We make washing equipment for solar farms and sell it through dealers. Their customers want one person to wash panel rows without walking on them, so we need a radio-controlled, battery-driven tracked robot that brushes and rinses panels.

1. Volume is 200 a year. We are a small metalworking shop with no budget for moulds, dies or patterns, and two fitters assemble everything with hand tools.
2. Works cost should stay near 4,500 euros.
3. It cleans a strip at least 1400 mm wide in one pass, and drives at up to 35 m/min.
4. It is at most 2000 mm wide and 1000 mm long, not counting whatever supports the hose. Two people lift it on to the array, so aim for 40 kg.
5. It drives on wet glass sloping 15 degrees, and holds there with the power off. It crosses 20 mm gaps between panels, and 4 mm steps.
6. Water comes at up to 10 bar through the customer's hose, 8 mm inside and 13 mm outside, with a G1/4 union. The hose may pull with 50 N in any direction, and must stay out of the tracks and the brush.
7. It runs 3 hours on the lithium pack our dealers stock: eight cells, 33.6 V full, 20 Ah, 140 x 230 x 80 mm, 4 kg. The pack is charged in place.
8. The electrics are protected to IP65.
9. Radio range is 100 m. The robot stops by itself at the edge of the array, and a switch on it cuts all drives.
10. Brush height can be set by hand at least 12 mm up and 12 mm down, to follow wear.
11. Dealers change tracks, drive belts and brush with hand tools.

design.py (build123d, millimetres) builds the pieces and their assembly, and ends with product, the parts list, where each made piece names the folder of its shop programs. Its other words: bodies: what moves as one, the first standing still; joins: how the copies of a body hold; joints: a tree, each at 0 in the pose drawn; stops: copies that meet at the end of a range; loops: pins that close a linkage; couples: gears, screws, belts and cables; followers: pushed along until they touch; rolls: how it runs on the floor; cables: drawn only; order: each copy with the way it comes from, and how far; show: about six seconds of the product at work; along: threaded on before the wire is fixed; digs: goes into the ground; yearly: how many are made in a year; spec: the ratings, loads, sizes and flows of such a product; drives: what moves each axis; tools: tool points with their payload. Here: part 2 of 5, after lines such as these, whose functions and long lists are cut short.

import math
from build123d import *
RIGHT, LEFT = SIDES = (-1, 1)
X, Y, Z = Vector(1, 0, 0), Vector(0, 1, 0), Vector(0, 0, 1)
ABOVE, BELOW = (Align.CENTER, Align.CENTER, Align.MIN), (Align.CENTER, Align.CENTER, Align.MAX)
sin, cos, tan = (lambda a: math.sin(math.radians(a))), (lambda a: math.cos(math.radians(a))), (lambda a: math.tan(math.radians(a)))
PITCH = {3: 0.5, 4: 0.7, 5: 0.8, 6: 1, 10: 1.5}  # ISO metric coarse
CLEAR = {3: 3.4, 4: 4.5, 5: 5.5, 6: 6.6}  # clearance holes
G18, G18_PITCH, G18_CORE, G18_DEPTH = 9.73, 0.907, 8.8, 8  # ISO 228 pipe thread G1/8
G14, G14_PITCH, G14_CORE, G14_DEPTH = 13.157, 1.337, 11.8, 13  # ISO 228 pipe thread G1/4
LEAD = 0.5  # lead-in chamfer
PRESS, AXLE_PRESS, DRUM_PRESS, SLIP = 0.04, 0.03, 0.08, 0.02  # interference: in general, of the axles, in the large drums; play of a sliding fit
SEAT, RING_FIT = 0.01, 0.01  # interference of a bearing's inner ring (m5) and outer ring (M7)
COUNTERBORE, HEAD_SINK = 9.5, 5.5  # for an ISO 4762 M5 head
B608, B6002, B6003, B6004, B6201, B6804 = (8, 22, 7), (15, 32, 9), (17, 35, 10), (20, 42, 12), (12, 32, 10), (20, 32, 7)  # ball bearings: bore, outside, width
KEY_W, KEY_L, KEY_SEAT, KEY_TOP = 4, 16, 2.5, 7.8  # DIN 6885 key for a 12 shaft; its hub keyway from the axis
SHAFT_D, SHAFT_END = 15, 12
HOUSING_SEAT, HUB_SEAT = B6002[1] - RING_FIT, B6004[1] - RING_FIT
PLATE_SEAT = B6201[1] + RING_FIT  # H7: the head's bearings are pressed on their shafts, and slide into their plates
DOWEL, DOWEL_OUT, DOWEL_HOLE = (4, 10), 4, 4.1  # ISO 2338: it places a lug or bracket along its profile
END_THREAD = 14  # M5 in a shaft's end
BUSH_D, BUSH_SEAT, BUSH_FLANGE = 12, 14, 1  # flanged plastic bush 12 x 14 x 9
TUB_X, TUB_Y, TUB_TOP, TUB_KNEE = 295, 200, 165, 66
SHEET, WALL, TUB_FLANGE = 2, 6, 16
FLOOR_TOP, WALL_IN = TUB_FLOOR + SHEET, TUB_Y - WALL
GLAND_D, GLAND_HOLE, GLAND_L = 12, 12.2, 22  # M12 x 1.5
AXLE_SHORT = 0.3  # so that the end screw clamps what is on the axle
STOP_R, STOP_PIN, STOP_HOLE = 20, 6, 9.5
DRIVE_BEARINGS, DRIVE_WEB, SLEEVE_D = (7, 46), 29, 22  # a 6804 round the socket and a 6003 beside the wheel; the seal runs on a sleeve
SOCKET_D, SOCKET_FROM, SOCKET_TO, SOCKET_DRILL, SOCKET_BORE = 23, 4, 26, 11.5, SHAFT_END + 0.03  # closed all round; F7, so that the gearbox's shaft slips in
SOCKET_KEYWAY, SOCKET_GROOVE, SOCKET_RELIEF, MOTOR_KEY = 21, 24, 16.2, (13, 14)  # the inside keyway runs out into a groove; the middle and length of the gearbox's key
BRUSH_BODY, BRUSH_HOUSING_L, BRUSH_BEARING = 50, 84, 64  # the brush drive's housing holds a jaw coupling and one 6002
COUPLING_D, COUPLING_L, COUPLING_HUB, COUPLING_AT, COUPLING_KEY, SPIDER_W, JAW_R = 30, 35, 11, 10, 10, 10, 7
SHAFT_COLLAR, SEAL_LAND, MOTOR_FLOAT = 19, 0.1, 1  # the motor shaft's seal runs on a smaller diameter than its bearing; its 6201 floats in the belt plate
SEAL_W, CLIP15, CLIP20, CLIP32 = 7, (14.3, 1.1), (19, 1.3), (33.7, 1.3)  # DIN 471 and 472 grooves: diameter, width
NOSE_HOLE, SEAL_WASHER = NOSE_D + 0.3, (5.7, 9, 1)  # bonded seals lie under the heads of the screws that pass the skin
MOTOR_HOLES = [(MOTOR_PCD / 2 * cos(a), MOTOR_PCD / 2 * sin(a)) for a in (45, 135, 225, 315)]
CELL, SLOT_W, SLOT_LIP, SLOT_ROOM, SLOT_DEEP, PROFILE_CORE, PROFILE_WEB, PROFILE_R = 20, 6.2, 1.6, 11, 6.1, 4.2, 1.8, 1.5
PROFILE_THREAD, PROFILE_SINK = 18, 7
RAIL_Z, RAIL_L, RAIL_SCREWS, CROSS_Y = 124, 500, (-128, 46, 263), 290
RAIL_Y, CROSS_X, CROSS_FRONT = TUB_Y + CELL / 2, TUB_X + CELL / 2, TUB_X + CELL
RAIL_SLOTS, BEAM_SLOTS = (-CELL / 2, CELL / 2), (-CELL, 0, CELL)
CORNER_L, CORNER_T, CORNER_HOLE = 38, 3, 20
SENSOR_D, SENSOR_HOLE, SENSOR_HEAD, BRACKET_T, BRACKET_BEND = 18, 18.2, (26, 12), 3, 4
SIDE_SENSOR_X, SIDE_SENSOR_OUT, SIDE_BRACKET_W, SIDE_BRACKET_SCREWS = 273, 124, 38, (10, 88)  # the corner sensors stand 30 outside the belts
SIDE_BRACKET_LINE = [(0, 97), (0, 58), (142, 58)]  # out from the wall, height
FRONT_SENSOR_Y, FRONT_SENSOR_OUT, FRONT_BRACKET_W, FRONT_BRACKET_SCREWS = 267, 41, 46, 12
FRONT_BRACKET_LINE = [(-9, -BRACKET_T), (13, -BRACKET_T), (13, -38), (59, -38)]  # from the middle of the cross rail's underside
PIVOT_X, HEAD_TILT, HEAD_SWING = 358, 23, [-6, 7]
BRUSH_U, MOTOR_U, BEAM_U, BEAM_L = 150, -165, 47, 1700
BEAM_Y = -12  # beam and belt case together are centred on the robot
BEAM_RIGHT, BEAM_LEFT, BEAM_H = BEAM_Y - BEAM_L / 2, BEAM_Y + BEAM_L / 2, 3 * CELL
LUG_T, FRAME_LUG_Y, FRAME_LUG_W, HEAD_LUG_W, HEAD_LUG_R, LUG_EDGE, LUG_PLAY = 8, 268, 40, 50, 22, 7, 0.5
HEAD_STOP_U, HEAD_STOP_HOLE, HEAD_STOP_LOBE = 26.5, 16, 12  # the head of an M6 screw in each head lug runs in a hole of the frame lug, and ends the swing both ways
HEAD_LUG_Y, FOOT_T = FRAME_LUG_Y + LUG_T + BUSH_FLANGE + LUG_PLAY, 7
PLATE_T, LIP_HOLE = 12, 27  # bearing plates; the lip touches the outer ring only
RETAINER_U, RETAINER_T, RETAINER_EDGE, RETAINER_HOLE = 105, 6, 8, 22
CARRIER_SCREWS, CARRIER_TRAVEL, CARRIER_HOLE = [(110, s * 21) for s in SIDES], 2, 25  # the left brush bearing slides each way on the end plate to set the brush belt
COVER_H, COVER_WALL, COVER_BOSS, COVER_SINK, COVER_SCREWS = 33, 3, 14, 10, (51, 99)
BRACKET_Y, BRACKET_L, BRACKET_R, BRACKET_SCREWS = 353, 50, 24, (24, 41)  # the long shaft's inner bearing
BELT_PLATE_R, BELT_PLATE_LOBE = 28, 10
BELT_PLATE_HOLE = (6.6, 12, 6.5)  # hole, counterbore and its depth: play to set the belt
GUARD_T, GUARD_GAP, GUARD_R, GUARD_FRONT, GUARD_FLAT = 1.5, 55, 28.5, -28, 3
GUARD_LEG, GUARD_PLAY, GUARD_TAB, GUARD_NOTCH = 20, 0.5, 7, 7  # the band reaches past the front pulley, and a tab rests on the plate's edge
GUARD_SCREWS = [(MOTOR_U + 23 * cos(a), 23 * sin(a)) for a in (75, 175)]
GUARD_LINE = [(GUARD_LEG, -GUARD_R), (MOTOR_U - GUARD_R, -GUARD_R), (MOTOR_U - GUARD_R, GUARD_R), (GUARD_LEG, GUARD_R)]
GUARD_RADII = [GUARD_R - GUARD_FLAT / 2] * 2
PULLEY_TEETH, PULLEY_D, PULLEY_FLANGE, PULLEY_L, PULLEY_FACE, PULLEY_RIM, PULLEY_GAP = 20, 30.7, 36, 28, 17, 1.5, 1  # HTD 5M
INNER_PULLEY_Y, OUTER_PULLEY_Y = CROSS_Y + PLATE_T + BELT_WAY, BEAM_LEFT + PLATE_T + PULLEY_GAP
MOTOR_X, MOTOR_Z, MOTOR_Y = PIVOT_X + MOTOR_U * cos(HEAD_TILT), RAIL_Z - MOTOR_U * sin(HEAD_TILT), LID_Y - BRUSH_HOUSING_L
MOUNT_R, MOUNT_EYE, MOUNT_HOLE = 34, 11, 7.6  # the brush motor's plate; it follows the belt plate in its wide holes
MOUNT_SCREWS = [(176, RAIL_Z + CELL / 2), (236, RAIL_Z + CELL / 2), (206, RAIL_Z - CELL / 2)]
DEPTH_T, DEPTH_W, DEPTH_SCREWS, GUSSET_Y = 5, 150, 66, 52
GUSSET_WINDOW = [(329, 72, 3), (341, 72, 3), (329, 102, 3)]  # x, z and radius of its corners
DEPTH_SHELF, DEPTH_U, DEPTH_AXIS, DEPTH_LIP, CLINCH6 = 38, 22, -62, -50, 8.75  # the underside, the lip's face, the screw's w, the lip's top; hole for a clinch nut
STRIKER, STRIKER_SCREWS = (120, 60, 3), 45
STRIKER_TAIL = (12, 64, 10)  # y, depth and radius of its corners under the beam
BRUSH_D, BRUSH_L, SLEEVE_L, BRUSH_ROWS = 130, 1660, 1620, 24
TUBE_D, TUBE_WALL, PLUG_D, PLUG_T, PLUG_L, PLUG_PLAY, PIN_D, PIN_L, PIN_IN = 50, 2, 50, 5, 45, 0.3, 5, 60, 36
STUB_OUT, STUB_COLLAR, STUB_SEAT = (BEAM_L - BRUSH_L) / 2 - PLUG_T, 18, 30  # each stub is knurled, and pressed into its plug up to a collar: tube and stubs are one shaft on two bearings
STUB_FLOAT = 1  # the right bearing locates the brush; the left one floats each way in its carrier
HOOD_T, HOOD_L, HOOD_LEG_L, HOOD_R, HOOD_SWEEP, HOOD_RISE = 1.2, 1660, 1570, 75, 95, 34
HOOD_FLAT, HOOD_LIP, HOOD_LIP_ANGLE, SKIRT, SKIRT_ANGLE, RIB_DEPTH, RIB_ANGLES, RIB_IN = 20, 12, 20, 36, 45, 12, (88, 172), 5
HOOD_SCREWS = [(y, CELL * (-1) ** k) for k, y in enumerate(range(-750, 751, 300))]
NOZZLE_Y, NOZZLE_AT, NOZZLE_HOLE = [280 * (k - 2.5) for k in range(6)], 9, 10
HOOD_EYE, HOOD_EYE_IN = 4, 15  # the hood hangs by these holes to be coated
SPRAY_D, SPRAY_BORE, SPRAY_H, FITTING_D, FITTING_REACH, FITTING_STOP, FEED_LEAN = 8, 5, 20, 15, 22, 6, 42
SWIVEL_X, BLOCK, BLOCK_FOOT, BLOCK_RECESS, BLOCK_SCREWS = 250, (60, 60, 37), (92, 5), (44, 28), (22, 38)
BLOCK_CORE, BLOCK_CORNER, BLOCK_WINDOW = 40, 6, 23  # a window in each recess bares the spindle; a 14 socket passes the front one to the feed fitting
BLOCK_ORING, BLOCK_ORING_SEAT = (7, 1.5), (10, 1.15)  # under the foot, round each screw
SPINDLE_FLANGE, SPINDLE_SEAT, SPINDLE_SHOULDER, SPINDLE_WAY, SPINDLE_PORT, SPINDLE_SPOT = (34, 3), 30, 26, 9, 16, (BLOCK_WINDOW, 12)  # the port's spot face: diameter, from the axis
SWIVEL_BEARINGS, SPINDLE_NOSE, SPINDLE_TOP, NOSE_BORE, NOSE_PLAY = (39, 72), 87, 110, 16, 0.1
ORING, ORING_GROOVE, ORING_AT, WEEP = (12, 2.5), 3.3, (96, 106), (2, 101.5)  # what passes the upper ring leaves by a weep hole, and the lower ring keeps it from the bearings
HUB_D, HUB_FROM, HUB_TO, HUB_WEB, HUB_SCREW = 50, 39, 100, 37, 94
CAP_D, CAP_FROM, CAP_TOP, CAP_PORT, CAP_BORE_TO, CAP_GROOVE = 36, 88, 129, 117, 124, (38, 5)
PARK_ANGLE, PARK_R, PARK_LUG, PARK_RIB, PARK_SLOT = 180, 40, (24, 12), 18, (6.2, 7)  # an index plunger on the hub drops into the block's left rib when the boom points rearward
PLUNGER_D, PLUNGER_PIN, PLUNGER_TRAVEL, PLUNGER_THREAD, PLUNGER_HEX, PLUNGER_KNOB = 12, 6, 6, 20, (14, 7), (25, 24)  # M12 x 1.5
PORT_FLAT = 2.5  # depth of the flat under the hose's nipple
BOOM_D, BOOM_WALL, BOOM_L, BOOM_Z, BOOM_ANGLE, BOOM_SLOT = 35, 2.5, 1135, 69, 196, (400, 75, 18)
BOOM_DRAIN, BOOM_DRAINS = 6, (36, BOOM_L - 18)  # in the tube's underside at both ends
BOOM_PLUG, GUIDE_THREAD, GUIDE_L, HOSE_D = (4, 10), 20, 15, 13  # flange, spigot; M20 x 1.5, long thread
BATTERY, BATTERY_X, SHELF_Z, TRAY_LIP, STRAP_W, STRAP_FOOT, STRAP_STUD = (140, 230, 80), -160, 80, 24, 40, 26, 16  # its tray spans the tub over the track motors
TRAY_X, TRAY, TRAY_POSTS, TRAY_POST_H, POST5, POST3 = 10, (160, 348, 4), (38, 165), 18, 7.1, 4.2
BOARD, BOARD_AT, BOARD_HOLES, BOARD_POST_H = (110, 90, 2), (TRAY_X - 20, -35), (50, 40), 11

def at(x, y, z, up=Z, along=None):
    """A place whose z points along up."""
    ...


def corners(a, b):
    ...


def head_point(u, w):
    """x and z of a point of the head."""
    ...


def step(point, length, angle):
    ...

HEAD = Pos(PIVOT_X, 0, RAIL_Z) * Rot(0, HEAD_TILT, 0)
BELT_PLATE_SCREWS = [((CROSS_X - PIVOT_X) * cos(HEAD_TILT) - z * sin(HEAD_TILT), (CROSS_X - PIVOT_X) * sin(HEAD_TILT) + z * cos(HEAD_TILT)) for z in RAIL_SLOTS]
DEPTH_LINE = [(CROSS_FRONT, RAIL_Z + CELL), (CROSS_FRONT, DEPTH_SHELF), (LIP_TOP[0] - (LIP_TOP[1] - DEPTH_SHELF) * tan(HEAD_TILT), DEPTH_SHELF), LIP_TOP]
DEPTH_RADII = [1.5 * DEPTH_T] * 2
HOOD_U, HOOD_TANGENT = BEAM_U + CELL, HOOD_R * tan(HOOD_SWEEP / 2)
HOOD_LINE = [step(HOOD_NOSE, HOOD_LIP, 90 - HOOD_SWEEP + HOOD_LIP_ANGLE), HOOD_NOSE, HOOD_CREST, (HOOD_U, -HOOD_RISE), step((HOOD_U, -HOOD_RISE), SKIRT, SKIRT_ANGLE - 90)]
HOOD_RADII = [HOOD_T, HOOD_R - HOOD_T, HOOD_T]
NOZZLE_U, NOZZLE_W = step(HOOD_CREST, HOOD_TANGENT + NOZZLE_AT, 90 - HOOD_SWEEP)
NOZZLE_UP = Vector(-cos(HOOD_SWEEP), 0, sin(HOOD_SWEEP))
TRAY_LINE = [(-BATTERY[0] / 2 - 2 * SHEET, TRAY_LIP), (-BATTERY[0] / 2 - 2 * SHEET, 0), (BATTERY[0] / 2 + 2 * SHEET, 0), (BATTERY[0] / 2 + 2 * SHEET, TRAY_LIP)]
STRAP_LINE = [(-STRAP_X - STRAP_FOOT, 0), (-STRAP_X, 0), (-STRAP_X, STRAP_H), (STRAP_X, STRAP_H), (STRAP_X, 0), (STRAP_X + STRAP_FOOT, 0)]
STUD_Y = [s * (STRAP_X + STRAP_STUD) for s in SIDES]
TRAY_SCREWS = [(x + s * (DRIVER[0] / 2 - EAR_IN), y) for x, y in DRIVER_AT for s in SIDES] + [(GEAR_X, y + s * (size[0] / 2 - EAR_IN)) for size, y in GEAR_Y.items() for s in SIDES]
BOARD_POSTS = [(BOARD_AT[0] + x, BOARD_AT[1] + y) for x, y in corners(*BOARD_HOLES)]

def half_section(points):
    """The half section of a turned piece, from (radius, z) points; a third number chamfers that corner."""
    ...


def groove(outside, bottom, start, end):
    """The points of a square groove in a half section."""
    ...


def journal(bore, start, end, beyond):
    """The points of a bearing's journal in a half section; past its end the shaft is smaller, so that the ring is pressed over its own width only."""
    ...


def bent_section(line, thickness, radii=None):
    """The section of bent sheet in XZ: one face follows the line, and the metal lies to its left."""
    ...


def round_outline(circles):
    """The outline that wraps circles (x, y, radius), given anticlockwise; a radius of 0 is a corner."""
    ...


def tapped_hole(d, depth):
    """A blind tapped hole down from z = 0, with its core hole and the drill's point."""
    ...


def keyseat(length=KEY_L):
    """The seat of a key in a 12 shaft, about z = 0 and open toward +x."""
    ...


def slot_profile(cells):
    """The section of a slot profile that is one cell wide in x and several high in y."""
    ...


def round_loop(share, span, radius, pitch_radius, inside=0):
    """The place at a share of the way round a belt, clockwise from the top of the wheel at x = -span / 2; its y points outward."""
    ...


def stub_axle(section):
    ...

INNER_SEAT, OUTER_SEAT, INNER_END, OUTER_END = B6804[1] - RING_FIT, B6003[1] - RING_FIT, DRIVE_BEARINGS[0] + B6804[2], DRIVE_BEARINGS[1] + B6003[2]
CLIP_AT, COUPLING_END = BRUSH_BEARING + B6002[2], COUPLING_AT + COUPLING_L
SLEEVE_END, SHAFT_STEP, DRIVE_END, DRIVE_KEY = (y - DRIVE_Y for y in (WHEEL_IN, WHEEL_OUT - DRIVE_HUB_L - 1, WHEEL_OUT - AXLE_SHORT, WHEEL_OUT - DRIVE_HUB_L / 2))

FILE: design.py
DRIVE_SHAFT = [(0, SOCKET_TO), (SOCKET_DRILL / 2, SOCKET_TO), (SOCKET_DRILL / 2, SOCKET_GROOVE), *groove(SOCKET_BORE, SOCKET_RELIEF, SOCKET_GROOVE, SOCKET_KEYWAY)[1:],
               (SOCKET_BORE / 2, SOCKET_FROM, 1), (SOCKET_D / 2, SOCKET_FROM, LEAD), (SOCKET_D / 2, DRIVE_BEARINGS[0], 0.3),
               *journal(B6804[0], DRIVE_BEARINGS[0], INNER_END, B6804[0] - SEAL_LAND), ((B6804[0] - SEAL_LAND) / 2, DRIVE_BEARINGS[1], 0.3), *journal(B6003[0], DRIVE_BEARINGS[1], OUTER_END, B6003[0] - SLIP),
               ((B6003[0] - SLIP) / 2, SHAFT_STEP, LEAD), ((SHAFT_END - SLIP) / 2, SHAFT_STEP), ((SHAFT_END - SLIP) / 2, DRIVE_END, LEAD), (0, DRIVE_END)]
SEAL_SLEEVE = [(B6003[0] / 2, OUTER_END, 0.3), (SLEEVE_D / 2, OUTER_END), (SLEEVE_D / 2, SLEEVE_END, 1), (B6003[0] / 2, SLEEVE_END)]
MOTOR_FROM, MOTOR_SHOULDER, MOTOR_END = COUPLING_END - COUPLING_HUB - LEAD, CROSS_Y - MOTOR_FLOAT - MOTOR_Y, INNER_PULLEY_Y + PULLEY_L - MOTOR_Y
MOTOR_SHAFT_SECTION = [(0, MOTOR_FROM), ((SHAFT_END - SLIP) / 2, MOTOR_FROM, LEAD), ((SHAFT_END - SLIP) / 2, COUPLING_END), (SHAFT_COLLAR / 2, COUPLING_END, LEAD), (SHAFT_COLLAR / 2, BRUSH_BEARING, LEAD),
                       ((SHAFT_D + SEAT) / 2, BRUSH_BEARING), *groove(SHAFT_D + SEAT, CLIP15[0], CLIP_AT, CLIP_AT + CLIP15[1])[:3], ((SHAFT_D - SEAL_LAND) / 2, CLIP_AT + CLIP15[1]), ((SHAFT_D - SEAL_LAND) / 2, MOTOR_SHOULDER, LEAD),
                       *journal(SHAFT_END, MOTOR_SHOULDER, MOTOR_SHOULDER + B6201[2], SHAFT_END - SLIP), ((SHAFT_END - SLIP) / 2, MOTOR_END, LEAD), (0, MOTOR_END)]
MOTOR_KEYS = [(COUPLING_END - COUPLING_HUB / 2, COUPLING_KEY), (MOTOR_END - PULLEY_L / 2, KEY_L)]  # middle, length


def make_drive_shaft():
    with BuildPart() as shaft:
        revolve(half_section(DRIVE_SHAFT), Axis.Z)
        Box(KEY_TOP, KEY_W, SOCKET_KEYWAY, align=(Align.MIN, Align.CENTER, Align.MIN), mode=Mode.SUBTRACT)  # DIN 6885, for the gearbox's key
        with Locations((0, 0, DRIVE_KEY)):
            add(keyseat(), mode=Mode.SUBTRACT)
        with Locations((0, 0, DRIVE_END)):
            add(tapped_hole(5, END_THREAD), mode=Mode.SUBTRACT)
    return shaft.part


def make_seal_sleeve():
    """The wheel's end screw clamps it, and the bearing behind it, against the shaft's shoulder."""
    with BuildPart() as sleeve:
        revolve(half_section(SEAL_SLEEVE), Axis.Z)
    return sleeve.part


def make_motor_shaft():
    with BuildPart() as shaft:
        revolve(half_section(MOTOR_SHAFT_SECTION), Axis.Z)
        for z, length in MOTOR_KEYS:
            with Locations((0, 0, z)):
                add(keyseat(length), mode=Mode.SUBTRACT)
    return shaft.part


def make_motor_plate():
    eyes = [(x - MOTOR_X, z - MOTOR_Z) for x, z in MOUNT_SCREWS]
    with BuildPart() as plate:
        extrude(round_outline([(0, 0, MOUNT_R)] + [(*eyes[k], MOUNT_EYE) for k in (0, 2, 1)]), WALL)
        Hole(NOSE_HOLE / 2)
        with Locations(*MOTOR_HOLES):
            Hole(CLEAR[5] / 2)
        with Locations(*eyes):
            Hole(MOUNT_HOLE / 2)
    return plate.part


# Rails and beam, along z


def rail(length, cells, crossing, tapped_ends, dowels=()):
    """A slot profile about z = 0, with counterbored holes across it at the places crossing, and holes for dowels between two slots."""
    middles = RAIL_SLOTS if cells == 2 else BEAM_SLOTS
    with BuildPart() as profile:
        extrude(slot_profile(cells), length / 2, both=True)
        for z in crossing:
            with Locations(*[at(CELL / 2, y, z, X) for y in middles]):
                CounterBoreHole(CLEAR[5] / 2, COUNTERBORE / 2, PROFILE_SINK)
        with Locations(*[at(0, y, end * length / 2, Z * end) for end in tapped_ends for y in middles]):
            Cylinder(5 / 2, PROFILE_THREAD, align=BELOW, mode=Mode.SUBTRACT)
        for place in dowels:
            with Locations(place):
                Cylinder(DOWEL_HOLE / 2, DOWEL_OUT + 1, align=BELOW, mode=Mode.SUBTRACT)
    return profile.part


RAIL_X = TUB_X - RAIL_L / 2
RAIL_HOLES, CROSS_HOLES = [x - RAIL_X for x in RAIL_SCREWS], [-RAIL_Y, RAIL_Y]
CROSS_DOWELS = [at(CELL / 2, 0, side * FRAME_LUG_Y, X) for side in SIDES]
BEAM_DOWELS = [at(-CELL / 2, w, y - BEAM_Y, -X) for w, y in ((-CELL / 2, -HEAD_LUG_Y), (-CELL / 2, HEAD_LUG_Y), (CELL / 2, BRACKET_Y + PLATE_T / 2))]


def make_side_rail():
    return rail(RAIL_L, 2, RAIL_HOLES, [1])


def make_cross_rail():
    return rail(2 * CROSS_Y, 2, CROSS_HOLES, [1], CROSS_DOWELS)


def make_beam():
    return rail(BEAM_L, 3, [], SIDES, BEAM_DOWELS)


# Sensor brackets


def make_side_sensor_bracket():
    with BuildPart() as bracket:
        extrude(bent_section(SIDE_BRACKET_LINE, BRACKET_T, [BRACKET_BEND]), SIDE_BRACKET_W / 2, both=True)
        fillet(bracket.edges().filter_by(Axis.Z).group_by(Axis.X)[-1], 12)
        with Locations((SIDE_SENSOR_OUT, 0)):
            Hole(SENSOR_HOLE / 2, 2 * SIDE_BRACKET_LINE[0][1])
        with Locations(*[at(0, s * SIDE_BRACKET_SCREWS[0], SIDE_BRACKET_SCREWS[1], X) for s in SIDES]):
            Hole(CLEAR[4] / 2)
    return bracket.part


def make_front_sensor_bracket():
    with BuildPart() as bracket:
        extrude(bent_section(FRONT_BRACKET_LINE, BRACKET_T, [BRACKET_BEND] * 2), FRONT_BRACKET_W / 2, both=True)
        fillet(bracket.edges().filter_by(Axis.Z).group_by(Axis.X)[-1], 4)
        with Locations((FRONT_SENSOR_OUT, 0)):
            Hole(SENSOR_HOLE / 2)
        with Locations(*[(0, s * FRONT_BRACKET_SCREWS) for s in SIDES]):
            Hole(CLEAR[5] / 2)
    return bracket.part


# Head mount; lugs and plates are drawn about the pivot, x toward the brush

FRAME_FOOT = CROSS_FRONT - PIVOT_X
HEAD_STOP = step((0, 0), HEAD_STOP_U, -HEAD_TILT - sum(HEAD_SWING) / 2)
FRAME_LUG = [(0, 0, CELL), (FRAME_FOOT, CELL, 0), (FRAME_FOOT, -CELL, 0), (0, -CELL, 0), (*HEAD_STOP, HEAD_STOP_LOBE)]
FRAME_DOWEL, LUG_DOWEL, BRACKET_DOWEL = at(FRAME_FOOT, 0, 0, -X), at(BEAM_U, CELL / 2, 0, X), at(BEAM_U, CELL / 2, PLATE_T / 2, X)
DOWEL_DEEP = DOWEL[1] - DOWEL_OUT


def dowel_hole(place):
    """A reamed hole down the z of a place, with room under the dowel."""
    with BuildPart() as hole:
        with Locations(place):
            Cylinder(DOWEL[0] / 2, DOWEL_DEEP + 1, align=BELOW)
    return hole.part


def beam_lug_outline(radius):
    return [(0, 0, radius), (BEAM_U - FOOT_T, -BEAM_H / 2, 0), (BEAM_U, -BEAM_H / 2, 0), (BEAM_U, BEAM_H / 2, 0), (BEAM_U - FOOT_T, BEAM_H / 2, 0)]


def make_frame_lug():
    with BuildPart() as lug:
        extrude(round_outline(FRAME_LUG), LUG_T / 2, both=True)
        Hole(BUSH_SEAT / 2)
        chamfer([e for e in lug.edges().filter_by(GeomType.CIRCLE) if e.is_closed], LEAD)
        with Locations((FRAME_FOOT + FOOT_T / 2, 0)):
            Box(FOOT_T, 2 * CELL, FRAME_LUG_W)
        with Locations(*[at(FRAME_FOOT, y, z, X) for y, z in corners(CELL / 2, FRAME_LUG_W / 2 - LUG_EDGE)]):
            Hole(CLEAR[5] / 2)
        with Locations(HEAD_STOP):
            Hole(HEAD_STOP_HOLE / 2)
        add(dowel_hole(FRAME_DOWEL), mode=Mode.SUBTRACT)
    return lug.part


def make_head_lug():
    with BuildPart() as lug:
        extrude(round_outline(beam_lug_outline(HEAD_LUG_R)), LUG_T / 2, both=True)
        Hole(10 / 2)
        with Locations((BEAM_U - FOOT_T / 2, 0)):
            Box(FOOT_T, BEAM_H, HEAD_LUG_W)
        with Locations(*[at(BEAM_U, y, z, X) for y, z in corners(CELL, HEAD_LUG_W / 2 - LUG_EDGE)]):
            Hole(CLEAR[5] / 2)
        with Locations((HEAD_STOP_U, 0)):
            Hole(6 / 2)
        add(dowel_hole(LUG_DOWEL), mode=Mode.SUBTRACT)
    return lug.part


def bearing_seat():
    """The seat of a 6201 bearing down from z = 0, and the hole through its lip."""
    outer, width = PLATE_SEAT, B6201[2]
    with BuildPart() as seat:
        revolve(half_section([(0, 0), (outer / 2 + LEAD, 0), (outer / 2, -LEAD), (outer / 2, -width), (LIP_HOLE / 2, -width), (LIP_HOLE / 2, -PLATE_T), (0, -PLATE_T)]), Axis.Z)
    return seat.part


def make_shaft_bracket():
    with BuildPart() as bracket:
        extrude(round_outline(beam_lug_outline(BRACKET_R)), PLATE_T)
        with Locations((BEAM_U - FOOT_T / 2, 0)):
            Box(FOOT_T, BEAM_H, BRACKET_L, align=ABOVE)
        with Locations((0, 0, PLATE_T)):
            add(bearing_seat(), mode=Mode.SUBTRACT)
        with Locations(*[at(BEAM_U, s * CELL, z, X) for s in SIDES for z in BRACKET_SCREWS]):
            Hole(CLEAR[5] / 2)
        add(dowel_hole(BRACKET_DOWEL), mode=Mode.SUBTRACT)
    return bracket.part


def make_depth_bracket():
    with BuildPart() as bracket:
        extrude(bent_section(DEPTH_LINE, DEPTH_T, DEPTH_RADII), DEPTH_W / 2, both=True)
        with Locations(*[at(CROSS_FRONT, y, RAIL_Z + z, X) for y, z in corners(DEPTH_SCREWS, CELL / 2)]):
            Cylinder(CLEAR[5] / 2, DEPTH_T, align=ABOVE, mode=Mode.SUBTRACT)
        with Locations(HEAD * at(DEPTH_U, 0, DEPTH_AXIS, X)):
            Cylinder(CLINCH6 / 2, DEPTH_T, align=BELOW, mode=Mode.SUBTRACT)
    return bracket.part


def make_gusset():
    """It ties the bracket's lip to its back, and leaves the bends open to drain."""
    back, top = CROSS_FRONT + DEPTH_T, RAIL_Z + CELL
    lip_top, lip_foot = (head_point(DEPTH_U - DEPTH_T, w) for w in (DEPTH_LIP, DEPTH_AXIS - 2 * DEPTH_T))
    with BuildPart() as gusset:
        with BuildSketch():
            Polygon((back, lip_foot[1]), lip_foot, lip_top, (back + DEPTH_T, top), (back, top), align=None)
            add(round_outline(GUSSET_WINDOW), mode=Mode.SUBTRACT)
        extrude(amount=DEPTH_T)
    return gusset.part


def make_striker():
    x, y, (across, down, radius) = STRIKER[0] / 2 - 2, STRIKER[1] / 2 - 2, STRIKER_TAIL
    with BuildPart() as plate:
        extrude(round_outline([(-x, -y, 2), (x, -y, 2), (x, y, 2), (across, down, radius), (-across, down, radius), (-x, y, 2)]), STRIKER[2])
        with Locations(*corners(STRIKER_SCREWS, CELL)):
            Hole(CLEAR[5] / 2)
    return plate.part


# Bearing plates: the face that looks toward the robot's middle lies on z = 0, the plate below it

BELT_PLATE = [(0, 0, BELT_PLATE_R), (MOTOR_U, 0, BELT_PLATE_R), (*BELT_PLATE_SCREWS[0], BELT_PLATE_LOBE)]
CASE_OUTLINE = [(0, 0, BEAM_H / 2), (BRUSH_U, 0, BEAM_H / 2)]
RIGHT_PLATE = [(BRUSH_U, 0, BEAM_H / 2), (BEAM_U + 2, BEAM_H / 2 - 2, 2), (BEAM_U + 2, 2 - BEAM_H / 2, 2)]
BEAM_SCREWS = [(BEAM_U + CELL / 2, w) for w in BEAM_SLOTS]
RETAINER_SCREWS = [(RETAINER_U, w) for w in BEAM_SLOTS]
RETAINER = [(BRUSH_U, 0, BEAM_H / 2)] + [(RETAINER_U - RETAINER_EDGE + 2, s * (BEAM_H / 2 - 2), 2) for s in (1, -1)]


def make_belt_plate():
    with BuildPart() as plate:
        extrude(round_outline(BELT_PLATE), -PLATE_T)
        with Locations((MOTOR_U, 0)):
            add(bearing_seat(), mode=Mode.SUBTRACT)
        with Locations(*[at(u, w, -PLATE_T, -Z) for u, w in BELT_PLATE_SCREWS]):
            CounterBoreHole(BELT_PLATE_HOLE[0] / 2, BELT_PLATE_HOLE[1] / 2, BELT_PLATE_HOLE[2])
        with Locations(*GUARD_SCREWS):
            Hole(4 / 2)
    return plate.part


def make_left_end_plate():
    with BuildPart() as plate:
        extrude(round_outline(CASE_OUTLINE), -PLATE_T)
        add(bearing_seat(), mode=Mode.SUBTRACT)
        with Locations((BRUSH_U, 0)):
            Hole(CARRIER_HOLE / 2)
        for width, depth in ((CLEAR[5], PLATE_T), (COUNTERBORE, HEAD_SINK)):  # a key reaches the carrier's screws beside the belt
            with BuildSketch(Plane.XY.offset(-PLATE_T)):
                with Locations(*CARRIER_SCREWS):
                    SlotCenterToCenter(2 * CARRIER_TRAVEL, width)
            extrude(amount=depth, mode=Mode.SUBTRACT)
        with Locations(*[at(u, w, -PLATE_T, -Z) for u, w in BEAM_SCREWS[::2]]):
            CounterBoreHole(CLEAR[5] / 2, COUNTERBORE / 2, HEAD_SINK)
        with Locations(*[(u, 0) for u in COVER_SCREWS]):
            Hole(5 / 2)
    return plate.part


def make_right_end_plate():
    with BuildPart() as plate:
        extrude(round_outline(RIGHT_PLATE), -PLATE_T)
        with Locations((BRUSH_U, 0)):
            add(bearing_seat(), mode=Mode.SUBTRACT)
        with Locations(*BEAM_SCREWS, *RETAINER_SCREWS):
            Hole(CLEAR[5] / 2)
    return plate.part


def make_bearing_retainer():
    with BuildPart() as plate:
        extrude(round_outline(RETAINER), RETAINER_T)
        with Locations((BRUSH_U, 0)):
            Hole(RETAINER_HOLE / 2)
        with Locations(*RETAINER_SCREWS):
            Hole(5 / 2)
    return plate.part


def make_bearing_carrier():
    """Its seat runs right through: the bearing floats in it, and comes out with the brush."""
    with BuildPart() as plate:
        extrude(round_outline(RETAINER), -PLATE_T)
        with Locations((BRUSH_U, 0)):
            Hole(PLATE_SEAT / 2)
        chamfer([e for e in plate.edges().filter_by(GeomType.CIRCLE).group_by(Axis.Z)[0] if e.is_closed], LEAD)
        with Locations(*CARRIER_SCREWS):
            Hole(5 / 2)
    return plate.part


def make_belt_cover():
    with BuildPart() as cover:
        extrude(round_outline(CASE_OUTLINE), -COVER_H)
        with BuildSketch():  # the belt runs round a rib that takes the screws
            with Locations((BRUSH_U / 2, 0)):
                SlotCenterToCenter(BRUSH_U, BEAM_H - 2 * COVER_WALL)
                SlotCenterToCenter(COVER_SCREWS[1] - COVER_SCREWS[0], COVER_BOSS, mode=Mode.SUBTRACT)
        extrude(amount=COVER_WALL - COVER_H, mode=Mode.SUBTRACT)
        with Locations(*[at(u, 0, -COVER_H, -Z) for u in COVER_SCREWS]):
            CounterBoreHole(CLEAR[5] / 2, COUNTERBORE / 2, COVER_SINK)
    return cover.part


def make_guard_face():
    with BuildPart() as face:
        with BuildSketch() as outline:
            with Locations((GUARD_FRONT, 0)):
                Rectangle(GUARD_FRONT - MOTOR_U + GUARD_R + GUARD_T, 2 * (GUARD_R + GUARD_T), align=(Align.MAX, Align.CENTER))
            fillet(outline.vertices().group_by(Axis.X)[0], GUARD_RADII[0] + GUARD_T)
            with Locations(*GUARD_SCREWS):
                Circle(CLEAR[4] / 2, mode=Mode.SUBTRACT)
        extrude(amount=GUARD_T)
    return face.part


def make_guard_band():
    """It stands on the belt plate's outer face, y = 0."""
    with BuildPart() as band:
        extrude(Pos(0, GUARD_PLAY) * bent_section(GUARD_LINE, GUARD_T, GUARD_RADII), GUARD_GAP - GUARD_PLAY, dir=Y)
        with Locations((MOTOR_U + GUARD_TAB, GUARD_PLAY, GUARD_R)):
            Box(-MOTOR_U - GUARD_TAB, GUARD_TAB, GUARD_T, align=(Align.MIN, Align.MAX, Align.MIN))
        with Locations((GUARD_FRONT, GUARD_GAP)):  # clears the shaft bracket
            Box(GUARD_LEG - GUARD_FRONT, GUARD_NOTCH, 3 * GUARD_R, align=(Align.MIN, Align.MAX, Align.CENTER), mode=Mode.SUBTRACT)
    return band.part


# Long shaft and brush

LONG_FROM, LONG_TO = INNER_PULLEY_Y + 1, OUTER_PULLEY_Y + PULLEY_L
LONG_SHOULDERS = [BRACKET_Y + PLATE_T + AXLE_SHORT - LONG_FROM, BEAM_LEFT - LONG_FROM]  # with end play between the two plates' lips
LONG_SHAFT = [(0, 0), ((SHAFT_END - SLIP) / 2, 0, LEAD), *journal(SHAFT_END, LONG_SHOULDERS[0], LONG_SHOULDERS[0] - B6201[2], SHAFT_END - SLIP)[::-1], (SHAFT_D / 2, LONG_SHOULDERS[0], 0.3), (SHAFT_D / 2, LONG_SHOULDERS[1], 0.3),
              *journal(SHAFT_END, LONG_SHOULDERS[1], LONG_SHOULDERS[1] + B6201[2], SHAFT_END - SLIP), ((SHAFT_END - SLIP) / 2, LONG_TO - LONG_FROM, LEAD), (0, LONG_TO - LONG_FROM)]
LONG_KEYS = [y + PULLEY_L / 2 - LONG_FROM for y in (INNER_PULLEY_Y, OUTER_PULLEY_Y)]
BRUSH_PLUG = [(SHAFT_D / 2, -PLUG_T - PLUG_L, LEAD), (TUBE_D / 2 - TUBE_WALL - PLUG_PLAY / 2, -PLUG_T - PLUG_L, 1), (TUBE_D / 2 - TUBE_WALL - PLUG_PLAY / 2, -PLUG_T), (PLUG_D / 2, -PLUG_T, LEAD), (PLUG_D / 2, 0, LEAD), (SHAFT_D / 2, 0, LEAD)]
STUB_KEY, STUB_SHOULDER = STUB_OUT + PLATE_T + PULLEY_GAP + PULLEY_L / 2, STUB_OUT - STUB_FLOAT - B6201[2]
STUB_SPIGOT = [(0, -STUB_SEAT), ((SHAFT_D + AXLE_PRESS) / 2, -STUB_SEAT, LEAD), ((SHAFT_D + AXLE_PRESS) / 2, 0), (STUB_COLLAR / 2, 0, 0.3)]
RIGHT_STUB = [*STUB_SPIGOT, (STUB_COLLAR / 2, STUB_OUT, 0.3), ((SHAFT_END - SLIP) / 2, STUB_OUT),
              ((SHAFT_END - SLIP) / 2, STUB_OUT + B6201[2] - AXLE_SHORT, LEAD), (0, STUB_OUT + B6201[2] - AXLE_SHORT)]
LEFT_STUB = [*STUB_SPIGOT, (STUB_COLLAR / 2, STUB_SHOULDER, 0.3), *journal(SHAFT_END, STUB_SHOULDER, STUB_SHOULDER + B6201[2], SHAFT_END - SLIP),
             ((SHAFT_END - SLIP) / 2, STUB_KEY + PULLEY_L / 2, LEAD), (0, STUB_KEY + PULLEY_L / 2)]
PIN_HOLE = at(0, 0, -PLUG_T - PIN_IN, X)  # the brush's pin passes behind the stub; the plug is turned to line it up while its glue is wet


def make_long_shaft():
    with BuildPart() as shaft:
        revolve(half_section(LONG_SHAFT), Axis.Z)
        with Locations(*[(0, 0, z) for z in LONG_KEYS]):
            add(keyseat(), mode=Mode.SUBTRACT)
    return shaft.part


def make_brush_tube():
    with BuildPart() as tube:
        with BuildSketch():
            Circle(TUBE_D / 2)
            Circle(TUBE_D / 2 - TUBE_WALL, mode=Mode.SUBTRACT)
        extrude(amount=BRUSH_L / 2, both=True)
        with Locations(*[at(0, 0, s * (BRUSH_L / 2 - PIN_IN), X) for s in SIDES]):
            Hole(PIN_D / 2)
    return tube.part


def make_brush_plug():
    with BuildPart() as plug:
        revolve(half_section(BRUSH_PLUG), Axis.Z)
        with Locations(PIN_HOLE):
            Hole(PIN_D / 2)
    return plug.part


def make_right_stub():
    return stub_axle(RIGHT_STUB)


def make_left_stub():
    with BuildPart() as stub:
        revolve(half_section(LEFT_STUB), Axis.Z)
        with Locations((0, 0, STUB_KEY)):
            add(keyseat(), mode=Mode.SUBTRACT)
    return stub.part


# Hood and spray line


def make_hood():
    with BuildPart() as hood:
        extrude(bent_section(HOOD_LINE, HOOD_T, HOOD_RADII), HOOD_L / 2, both=True)
        with Locations(*[(HOOD_U, s * HOOD_L / 2, HOOD_RISE) for s in SIDES]):  # leg and skirt are shorter than the arch
            Box(2 * SKIRT, HOOD_L - HOOD_LEG_L, 2 * HOOD_RISE + SKIRT, align=BELOW, mode=Mode.SUBTRACT)
        with Locations(*[at(HOOD_U, y, w, X) for y, w in HOOD_SCREWS]):
            Cylinder(CLEAR[5] / 2, HOOD_T, align=ABOVE, mode=Mode.SUBTRACT)
        with Locations(*[at(NOZZLE_U, y - BEAM_Y, NOZZLE_W, NOZZLE_UP, Y) for y in NOZZLE_Y]):
            Cylinder(NOZZLE_HOLE / 2, HOOD_T, align=BELOW, mode=Mode.SUBTRACT)
        with Locations(*[at(NOZZLE_U, s * (HOOD_L / 2 - HOOD_EYE_IN), NOZZLE_W, NOZZLE_UP, Y) for s in SIDES]):
            Cylinder(HOOD_EYE / 2, HOOD_T, align=BELOW, mode=Mode.SUBTRACT)
    return hood.part


def make_hood_rib():
    radius, (first, last) = HOOD_R - HOOD_T, RIB_ANGLES
    with BuildPart() as rib:
        with BuildSketch():
            with BuildLine():
                outer = CenterArc((0, 0), radius, first, last - first)
                inner = CenterArc((0, 0), radius - RIB_DEPTH, first, last - first)
                Line(outer @ 0, inner @ 0)
                Line(outer @ 1, inner @ 1)
            make_face()
        extrude(amount=SHEET / 2, both=True)
    return rib.part


LONG_SPRAY, SHORT_SPRAY = NOZZLE_Y[1] - NOZZLE_Y[0] - 2 * FITTING_STOP, NOZZLE_Y[3] - 2 * FITTING_STOP


def spray_tube(length):
    with BuildPart() as tube:
        Cylinder(SPRAY_D / 2, length)
        Hole(SPRAY_BORE / 2)
    return tube.part


def make_long_spray_tube():
    return spray_tube(LONG_SPRAY)

def make_short_spray_tube():
    return spray_tube(SHORT_SPRAY)


# Swivel and boom; z = 0 is the deck

SWIVEL_CLIP = SWIVEL_BEARINGS[1] + B6004[2]
SPINDLE_JOURNAL, SPINDLE_NOSE_R = B6004[0] + SEAT, (NOSE_BORE - NOSE_PLAY) / 2
SPINDLE = [(0, 0), (SPINDLE_FLANGE[0] / 2 - NOSE_PLAY, 0, LEAD), (SPINDLE_FLANGE[0] / 2 - NOSE_PLAY, SPINDLE_FLANGE[1], 0.3), ((SPINDLE_SEAT + PRESS) / 2, SPINDLE_FLANGE[1]), ((SPINDLE_SEAT + PRESS) / 2, BLOCK[2], LEAD),
           (SPINDLE_SHOULDER / 2, BLOCK[2]), (SPINDLE_SHOULDER / 2, SWIVEL_BEARINGS[0], 0.3), (SPINDLE_JOURNAL / 2, SWIVEL_BEARINGS[0]),
           *groove(SPINDLE_JOURNAL, CLIP20[0], SWIVEL_CLIP, SWIVEL_CLIP + CLIP20[1]), (SPINDLE_JOURNAL / 2, SPINDLE_NOSE, 0.3), (SPINDLE_NOSE_R, SPINDLE_NOSE),
           *[p for z in ORING_AT for p in groove(2 * SPINDLE_NOSE_R, ORING[0], z - ORING_GROOVE / 2, z + ORING_GROOVE / 2)],
           (SPINDLE_NOSE_R, SPINDLE_TOP, 1), (SPINDLE_WAY / 2, SPINDLE_TOP), (SPINDLE_WAY / 2, SPINDLE_PORT - 4), (0, SPINDLE_PORT - 4 - SPINDLE_WAY / 2 / tan(59))]
HUB = [(HUB_SEAT / 2, HUB_FROM, LEAD), (HUB_D / 2, HUB_FROM, 1), (HUB_D / 2, HUB_TO, 1), (HUB_SEAT / 2, HUB_TO, LEAD), (HUB_SEAT / 2, SWIVEL_BEARINGS[1]), (HUB_WEB / 2, SWIVEL_BEARINGS[1]),
       (HUB_WEB / 2, SWIVEL_BEARINGS[0] + B6004[2]), (HUB_SEAT / 2, SWIVEL_BEARINGS[0] + B6004[2])]
CAP_SPIGOT = (B6004[1] - NOSE_PLAY) / 2
CAP = [(NOSE_BORE / 2, CAP_FROM, 1), (CAP_SPIGOT, CAP_FROM, LEAD), *groove(2 * CAP_SPIGOT, CAP_GROOVE[0], HUB_SCREW - CAP_GROOVE[1] / 2, HUB_SCREW + CAP_GROOVE[1] / 2),
       (CAP_SPIGOT, HUB_TO, LEAD), (CAP_D / 2, HUB_TO), (CAP_D / 2, CAP_TOP, 1), (0, CAP_TOP), (0, CAP_BORE_TO), (NOSE_BORE / 2, CAP_BORE_TO)]
BOOM_END = [(GUIDE_THREAD / 2, -BOOM_PLUG[1]), (BOOM_D / 2 - BOOM_WALL - PLUG_PLAY / 2, -BOOM_PLUG[1], 1), (BOOM_D / 2 - BOOM_WALL - PLUG_PLAY / 2, 0), (BOOM_D / 2, 0), (BOOM_D / 2, BOOM_PLUG[0], 1), (GUIDE_THREAD / 2, BOOM_PLUG[0])]
FEED_PORT, WEEP_HOLE = at(SPINDLE_SPOT[1], 0, SPINDLE_PORT, X), at(-CAP_D / 2, 0, WEEP[1], -X)


def block_recess(side):
    with BuildSketch() as recess:
        with Locations((side * BLOCK_CORE / 2, 0)):
            RectangleRounded(BLOCK[0] / 2, BLOCK_RECESS[0], BLOCK_CORNER, align=(Align.MIN if side > 0 else Align.MAX, Align.CENTER))
    return recess.sketch


def block_shoulder(side):
    """What is cut away above the left foot, on one side of the rib."""
    with BuildSketch() as shoulder:
        with Locations((side * PARK_RIB / 2, BLOCK[1] / 2)):
            RectangleRounded(BLOCK[0] / 2, BLOCK[1] / 2, BLOCK_CORNER, align=(Align.MIN if side > 0 else Align.MAX, Align.MIN))
    return shoulder.sketch


def park_notch():
    """Open outward, so that it drains."""
    with BuildSketch() as slot:
        SlotCenterPoint((0, BLOCK_FOOT[0] / 2), (0, PARK_R - 1), PARK_SLOT[0])
    return slot.sketch


def make_swivel_block():
    with BuildPart() as block:
        Box(BLOCK[0], BLOCK_FOOT[0], BLOCK[2], align=ABOVE)
        with Locations((0, -BLOCK[1] / 2, BLOCK_FOOT[1])):
            Box(*BLOCK, align=(Align.CENTER, Align.MAX, Align.MIN), mode=Mode.SUBTRACT)
        for side in SIDES:
            extrude(Pos(0, 0, BLOCK_FOOT[1]) * block_shoulder(side), BLOCK[2], mode=Mode.SUBTRACT)
            extrude(block_recess(side), BLOCK_RECESS[1], mode=Mode.SUBTRACT)
        extrude(Pos(0, 0, BLOCK[2]) * park_notch(), -PARK_SLOT[1], mode=Mode.SUBTRACT)
        with Locations(at(0, 0, 0, -Z)):
            CounterBoreHole(SPINDLE_SEAT / 2, SPINDLE_FLANGE[0] / 2, SPINDLE_FLANGE[1])
        chamfer([e for e in block.edges().filter_by(GeomType.CIRCLE) if abs(e.radius - SPINDLE_SEAT / 2) < 0.01 and e.arc_center.Z < BLOCK[2] / 2], LEAD)
        with Locations(at(0, 0, SPINDLE_PORT, X)):
            Hole(BLOCK_WINDOW / 2)
        with Locations(*[at(x, y, 0, -Z) for x, y in corners(*BLOCK_SCREWS)]):
            CounterBoreHole(CLEAR[5] / 2, BLOCK_ORING_SEAT[0] / 2, BLOCK_ORING_SEAT[1])
    return block.part


def make_spindle():
    with BuildPart() as spindle:
        revolve(half_section(SPINDLE), Axis.Z)
        with Locations(FEED_PORT):  # G1/8 port in a spot face
            Cylinder(SPINDLE_SPOT[0] / 2, SPINDLE_SEAT, align=ABOVE, mode=Mode.SUBTRACT)
            Cylinder(G18 / 2, G18_DEPTH, align=BELOW, mode=Mode.SUBTRACT)
            Cylinder(G18_CORE / 2, SPINDLE_SPOT[1] - 1, align=BELOW, mode=Mode.SUBTRACT)
    return spindle.part


def make_boom_hub():
    with BuildPart() as hub:
        revolve(half_section(HUB), Axis.Z)
        with Locations(at(0, 0, HUB_SCREW, Y)):
            Hole(4 / 2)
    return hub.part


def make_park_lug():
    """Drawn about the plunger; the hub lies toward -x."""
    with BuildPart() as lug:
        with BuildSketch():
            SlotCenterPoint((-PARK_R / 2, 0), (0, 0), PARK_LUG[0])
            with Locations((-PARK_R, 0)):
                Circle(HUB_D / 2, mode=Mode.SUBTRACT)
            Circle(PLUNGER_D / 2, mode=Mode.SUBTRACT)
        extrude(amount=-PARK_LUG[1])
    return lug.part


def make_swivel_head():
    with BuildPart() as cap:
        revolve(half_section(CAP), Axis.Z)
        with Locations(at(CAP_D / 2 - PORT_FLAT, 0, CAP_PORT, X)):  # G1/4 port on a flat
            Box(CAP_D, 2 * (CAP_TOP - CAP_PORT), PORT_FLAT, align=ABOVE, mode=Mode.SUBTRACT)
            Cylinder(G14 / 2, G14_DEPTH, align=BELOW, mode=Mode.SUBTRACT)
            Cylinder(G14_CORE / 2, CAP_D / 2 - PORT_FLAT, align=BELOW, mode=Mode.SUBTRACT)
        with Locations(WEEP_HOLE):
            Cylinder(WEEP[0] / 2, CAP_D / 2, align=BELOW, mode=Mode.SUBTRACT)
    return cap.part


def make_boom_tube():
    with BuildPart() as tube:
        with BuildSketch(Plane.YZ):
            Circle(BOOM_D / 2)
            Circle(BOOM_D / 2 - BOOM_WALL, mode=Mode.SUBTRACT)
        extrude(amount=BOOM_L)
        Hole(HUB_D / 2)  # coped to the hub
        with BuildSketch():
            with Locations((BOOM_SLOT[0], 0)):
                SlotOverall(*BOOM_SLOT[1:])
        extrude(amount=BOOM_D, mode=Mode.SUBTRACT)
        with Locations(*[(x, 0) for x in BOOM_DRAINS]):
            Cylinder(BOOM_DRAIN / 2, BOOM_D, align=BELOW, mode=Mode.SUBTRACT)
    return tube.part


def make_boom_plug():
    with BuildPart() as plug:
        revolve(half_section(BOOM_END), Axis.Z)
    return plug.part


# Battery holder, board tray and control board


def make_battery_tray():
    with BuildPart() as tray:
        extrude(bent_section(TRAY_LINE, SHEET), WALL_IN, both=True)
        with Locations(*[(0, y) for y in STUD_Y]):
            Hole(5 / 2)
    return tray.part


def make_battery_strap():
    with BuildPart() as strap:
        extrude(bent_section(STRAP_LINE, SHEET), STRAP_W / 2, both=True)
        with Locations(*[(x, 0) for x in STUD_Y]):
            Hole(CLEAR[6] / 2)
    return strap.part


def make_board_tray():
    with BuildPart() as tray:
        with BuildSketch():
            RectangleRounded(*TRAY[:2], 6)
            for places, d in ((TRAY_SCREWS, 4), (BOARD_POSTS, POST3), ([(TRAY_X + x, y) for x, y in corners(*TRAY_POSTS)], CLEAR[5])):
                with Locations(*[(x - TRAY_X, y) for x, y in places]):
                    Circle(d / 2, mode=Mode.SUBTRACT)
        extrude(amount=TRAY[2])
    return tray.part


def make_control_board():
    with BuildPart() as board:
        with BuildSketch():
            Rectangle(*BOARD[:2])
            with Locations(*corners(*BOARD_HOLES)):
                Circle(3.2 / 2, mode=Mode.SUBTRACT)
        extrude(amount=BOARD[2])
    return board.part


# Standard parts; a screw bears on z = 0 and points down, nuts, washers and bearings stand on z = 0

CAP_HEAD = {3: (5.5, 2.5), 4: (7, 3), 5: (8.5, 4), 6: (10, 5)}  # ISO 4762: diameter, key
BUTTON_HEAD = {4: (7.6, 2.2, 2.5), 5: (9.5, 2.75, 3)}  # ISO 7380: diameter, height, key
SHOULDER_HEAD = {5: (10, 4.5, 3, 3.86, 2.4), 10: (18, 8, 6, 7.9, 3)}  # ISO 7379: diameter, height, key; the neck's diameter and length


def hexagon(across):
    with BuildSketch() as sketch:
        RegularPolygon(across / 2, 6, major_radius=False)
    return sketch.sketch


def make_cap_screw(d, length):
    head, key = CAP_HEAD[d]
    with BuildPart() as screw:
        revolve(half_section([(0, -length), (d / 2, -length, 0.12 * d), (d / 2, 0), (head / 2, 0), (head / 2, d, 0.08 * d), (0, d)]), Axis.Z)
        extrude(Pos(0, 0, d) * hexagon(key), -0.55 * d, mode=Mode.SUBTRACT)
    return screw.part


def make_button_screw(d, length):
    head, high, key = BUTTON_HEAD[d]
    with BuildPart() as screw:
        revolve(half_section([(0, -length), (d / 2, -length, 0.12 * d), (d / 2, 0), (head / 2, 0), (head / 2, 0.15 * high), (0.38 * head, 0.65 * high), (0.2 * head, high), (0, high)]), Axis.Z)
        extrude(Pos(0, 0, high) * hexagon(key), -0.6 * high, mode=Mode.SUBTRACT)
    return screw.part


def make_set_screw(d, length):
    with BuildPart() as screw:
        revolve(half_section([(0, -length), (d / 2, -length, 0.12 * d), (d / 2, 0), (0, 0)]), Axis.Z)
        extrude(hexagon(d / 2), -0.39 * length, mode=Mode.SUBTRACT)
    return screw.part


def make_hexagon_bolt(length):
    with BuildPart() as bolt:
        revolve(half_section([(0, -length), (3, -length, 0.6), (3, 0), (0, 0)]), Axis.Z)
        extrude(hexagon(10), 4)
    return bolt.part


def make_shoulder_screw(d, shoulder, length, tail):
    """ISO 7379; the shoulder's end lies on z = 0."""
    head, high, key, neck, relief = SHOULDER_HEAD[d]
    with BuildPart() as screw:
        revolve(half_section([(0, -tail), (d / 2, -tail, 0.6 * PITCH[d]), (d / 2, -relief), (neck / 2, -relief), (neck / 2, 0), (shoulder / 2 - 0.02, 0), (shoulder / 2 - 0.02, length),
                              (head / 2, length), (head / 2, length + high, 0.04 * head), (0, length + high)]), Axis.Z)
        extrude(Pos(0, 0, length + high) * hexagon(key), -0.6 * high, mode=Mode.SUBTRACT)
    return screw.part


def make_nut(d, across, high, collar=0):
    with BuildPart() as nut:
        extrude(hexagon(across), high)
        if collar:  # holds the nylon ring
            Cylinder(0.47 * across, high + collar, align=ABOVE)
        Hole(d / 2)
    return nut.part


def make_knurled_nut():
    with BuildPart() as nut:
        revolve(half_section([(2.5, 0), (5, 0), (5, 7.5), (10, 7.5, LEAD), (10, 11.5, LEAD), (2.5, 11.5)]), Axis.Z)
    return nut.part


def make_ring(bore, outside, high):
    """A washer, a spacer or a standoff."""
    with BuildPart() as ring:
        Cylinder(outside / 2, high, align=ABOVE)
        Hole(bore / 2)
    return ring.part


def make_bearing(bore, outside, width):
    split = (bore + 0.32 * (outside - bore)) / 2
    with BuildPart() as inner:
        revolve(half_section([(bore / 2, 0, 0.3), (split, 0), (split, width), (bore / 2, width, 0.3)]), Axis.Z)
    with BuildPart() as outer:
        revolve(half_section([(split + 0.05, 0), (outside / 2, 0, 0.3), (outside / 2, width, 0.3), (split + 0.05, width)]), Axis.Z)
    return inner.part, outer.part


def make_pin(d, length):
    with BuildPart() as pin:
        revolve(half_section([(0, 0), (d / 2, 0, 0.1 * d), (d / 2, length, 0.1 * d), (0, length)]), Axis.Z)
    return pin.part


def make_grooved_pin():
    with BuildPart() as pin:  # the three ridges that bite into the hole are left out
        revolve(half_section([(0, -20), (2.3, -20), (STOP_PIN / 2, -18.2), (STOP_PIN / 2, 0), (5.25, 0), (4.2, 2), (2.3, 3.2), (0, 3.6)]), Axis.Z)
    return pin.part


def make_spring_pin(length):
    with BuildPart() as pin:
        revolve(half_section([(PIN_D / 2 - 1, 0), (PIN_D / 2, 0, LEAD), (PIN_D / 2, length, LEAD), (PIN_D / 2 - 1, length)]), Axis.Z)
        Box(0.6, PIN_D, length, align=(Align.CENTER, Align.MIN, Align.MIN), mode=Mode.SUBTRACT)
    return pin.part


def make_tray_post():
    with BuildPart() as post:
        Cylinder(POST5 / 2, TRAY_POST_H, align=ABOVE)
        with Locations((0, 0, TRAY_POST_H)):
            Hole(5 / 2, 10)
    return post.part


def make_standoff():
    with BuildPart() as post:
        extrude(hexagon(6), GUARD_GAP)
        Cylinder(4 / 2, 8, align=BELOW)
        with Locations((0, 0, GUARD_GAP)):
            Hole(4 / 2, 10)
    return post.part


def make_clinch_nut():
    with BuildPart() as nut:
        revolve(half_section([(3, -0.9), (4.35, -0.9), (4.35, 0), (5.5, 0), (5.5, 4), (3, 4)]), Axis.Z)
    return nut.part


def make_blind_rivet(grip):
    with BuildPart() as rivet:
        revolve(half_section([(0, -grip - 3), (1.7, -grip - 3), (2.3, -grip - 1.2), (2.3, -grip), (1.6, -grip), (1.6, 0), (3.3, 0), (3.3, 0.4), (2, 1.1), (0.9, 1.3), (0.9, 0.5), (0, 0.5)]), Axis.Z)
    return rivet.part


def make_slot_nut():
    """Its shoulders bear under the slot's lips; z = 0 is the profile's face, and the slot runs along x."""
    with BuildPart() as nut:
        with BuildSketch(Plane.YZ):
            half = [(2.9, -0.3), (2.9, -SLOT_LIP), (5, -SLOT_LIP), (5, -SLOT_LIP - 2), (3.9, -SLOT_LIP - 3.1)]
            Polygon(*half, *[(-y, z) for y, z in half[::-1]], align=None)
        extrude(amount=4, dir=-X)
        extrude(nut.faces().sort_by(Axis.X)[-1], 7)
        with Locations((4.8, 0, 1.5 - SLOT_DEEP)):  # a sprung ball presses on the slot's floor, and keeps the nut where it is put
            Sphere(1.5)
        Hole(5 / 2)
    return nut.part


def make_key(length=KEY_L):
    """In its seat in a 12 shaft along z."""
    return keyseat(length)


def make_circlip(groove, thick, lug):
    with BuildPart() as clip:
        with BuildSketch():
            with Locations((0, 0.12 * lug)):
                Circle(groove / 2 + 0.5 * lug)
            Rectangle(2.8 * lug, groove / 2 + lug, align=(Align.CENTER, Align.MAX))
            Circle(groove / 2 + lug, mode=Mode.INTERSECT)
            Circle(groove / 2, mode=Mode.SUBTRACT)
            Rectangle(0.9 * lug, groove, align=(Align.CENTER, Align.MAX), mode=Mode.SUBTRACT)
        extrude(amount=thick)
    return clip.part


def make_bore_circlip():
    outer, wide, lug, gap = CLIP32[0] / 2, 3.2, 5.4, 6.6
    with BuildPart() as clip:
        with BuildSketch():
            Circle(outer)
            with Locations((0, -0.2 * wide)):
                Circle(outer - 0.8 * wide, mode=Mode.SUBTRACT)
            with Locations((0, -outer)):
                Rectangle(gap + 2 * lug, 2 * lug)
            Circle(outer, mode=Mode.INTERSECT)
            Rectangle(gap, 2 * outer, align=(Align.CENTER, Align.MAX), mode=Mode.SUBTRACT)
        extrude(amount=1.2)
    return clip.part


def make_flanged_bush():
    with BuildPart() as bush:
        revolve(half_section([(BUSH_D / 2, -8), (BUSH_SEAT / 2, -8, LEAD), (BUSH_SEAT / 2, 0), (10, 0), (10, BUSH_FLANGE), (BUSH_D / 2, BUSH_FLANGE, 0.3)]), Axis.Z)
    return bush.part


def make_shaft_seal(shaft, bore):
    r, outside = shaft / 2, bore / 2
    with BuildPart() as seal:
        revolve(half_section([(r + 1.5, SEAL_W), (outside, SEAL_W, LEAD), (outside, 0, LEAD), (outside - 2, 0), (outside - 2, 5), (r + 2.3, 5), (r + 2.3, 0.4), (r + 1.4, 0.4), (r - 0.15, 2), (r + 1.4, 5)]), Axis.Z)
    return seal.part


def make_o_ring(bore, cord):
    with BuildPart() as ring:
        Torus((bore + cord) / 2, cord / 2)
    return ring.part


def make_gland():
    with BuildPart() as gland:
        revolve(half_section([(0, -8), (6, -8), (6, 5.5), (8.3, 5.5), (8.3, 17), (6, GLAND_L), (0, GLAND_L)]), Axis.Z)
        extrude(hexagon(15), 3.5)
        Hole(2)
    return gland.part


def make_end_cap():
    with BuildPart() as cap:
        with BuildSketch():
            RectangleRounded(CELL, 2 * CELL, PROFILE_R)
        extrude(amount=3)
        chamfer(cap.edges().group_by(Axis.Z)[-1], 0.8)
        with Locations(*[(0, y) for y in RAIL_SLOTS]):
            Cylinder(PROFILE_CORE / 2 + 0.02, 7, align=BELOW)
    return cap.part


def make_corner_bracket():
    with BuildPart() as bracket:
        with BuildSketch():
            Polygon((0, 0), (CORNER_L, 0), (CORNER_L, CORNER_T), (CORNER_T, CORNER_L), (0, CORNER_L), align=None)
        extrude(amount=CELL, both=True)
        with Locations((CORNER_T, CORNER_T)):
            Box(CORNER_L, CORNER_L, 2 * (CELL - CORNER_T), align=(Align.MIN, Align.MIN, Align.CENTER), mode=Mode.SUBTRACT)
        with Locations(*[at(CORNER_HOLE, 0, z, Y) for z in RAIL_SLOTS], *[at(0, CORNER_HOLE, z, X) for z in RAIL_SLOTS]):
            Hole(CLEAR[5] / 2)
    return bracket.part


# Belts and pulleys


def toothed_belt(span, diameter, teeth, pitch, back, tooth, inside):
    """The side view of a belt round two equal pulleys; the fillets at its teeth's roots are left out"""
    pitch_radius, count = teeth * pitch / (2 * math.pi), round(2 * span / pitch + teeth)
    with BuildSketch() as belt:
        SlotCenterToCenter(span, diameter + 2 * back)
        SlotCenterToCenter(span, diameter, mode=Mode.SUBTRACT)
        with Locations(*[round_loop(k / count, span, diameter / 2, pitch_radius, inside) for k in range(count)]):
            Circle(tooth)
    return belt.sketch
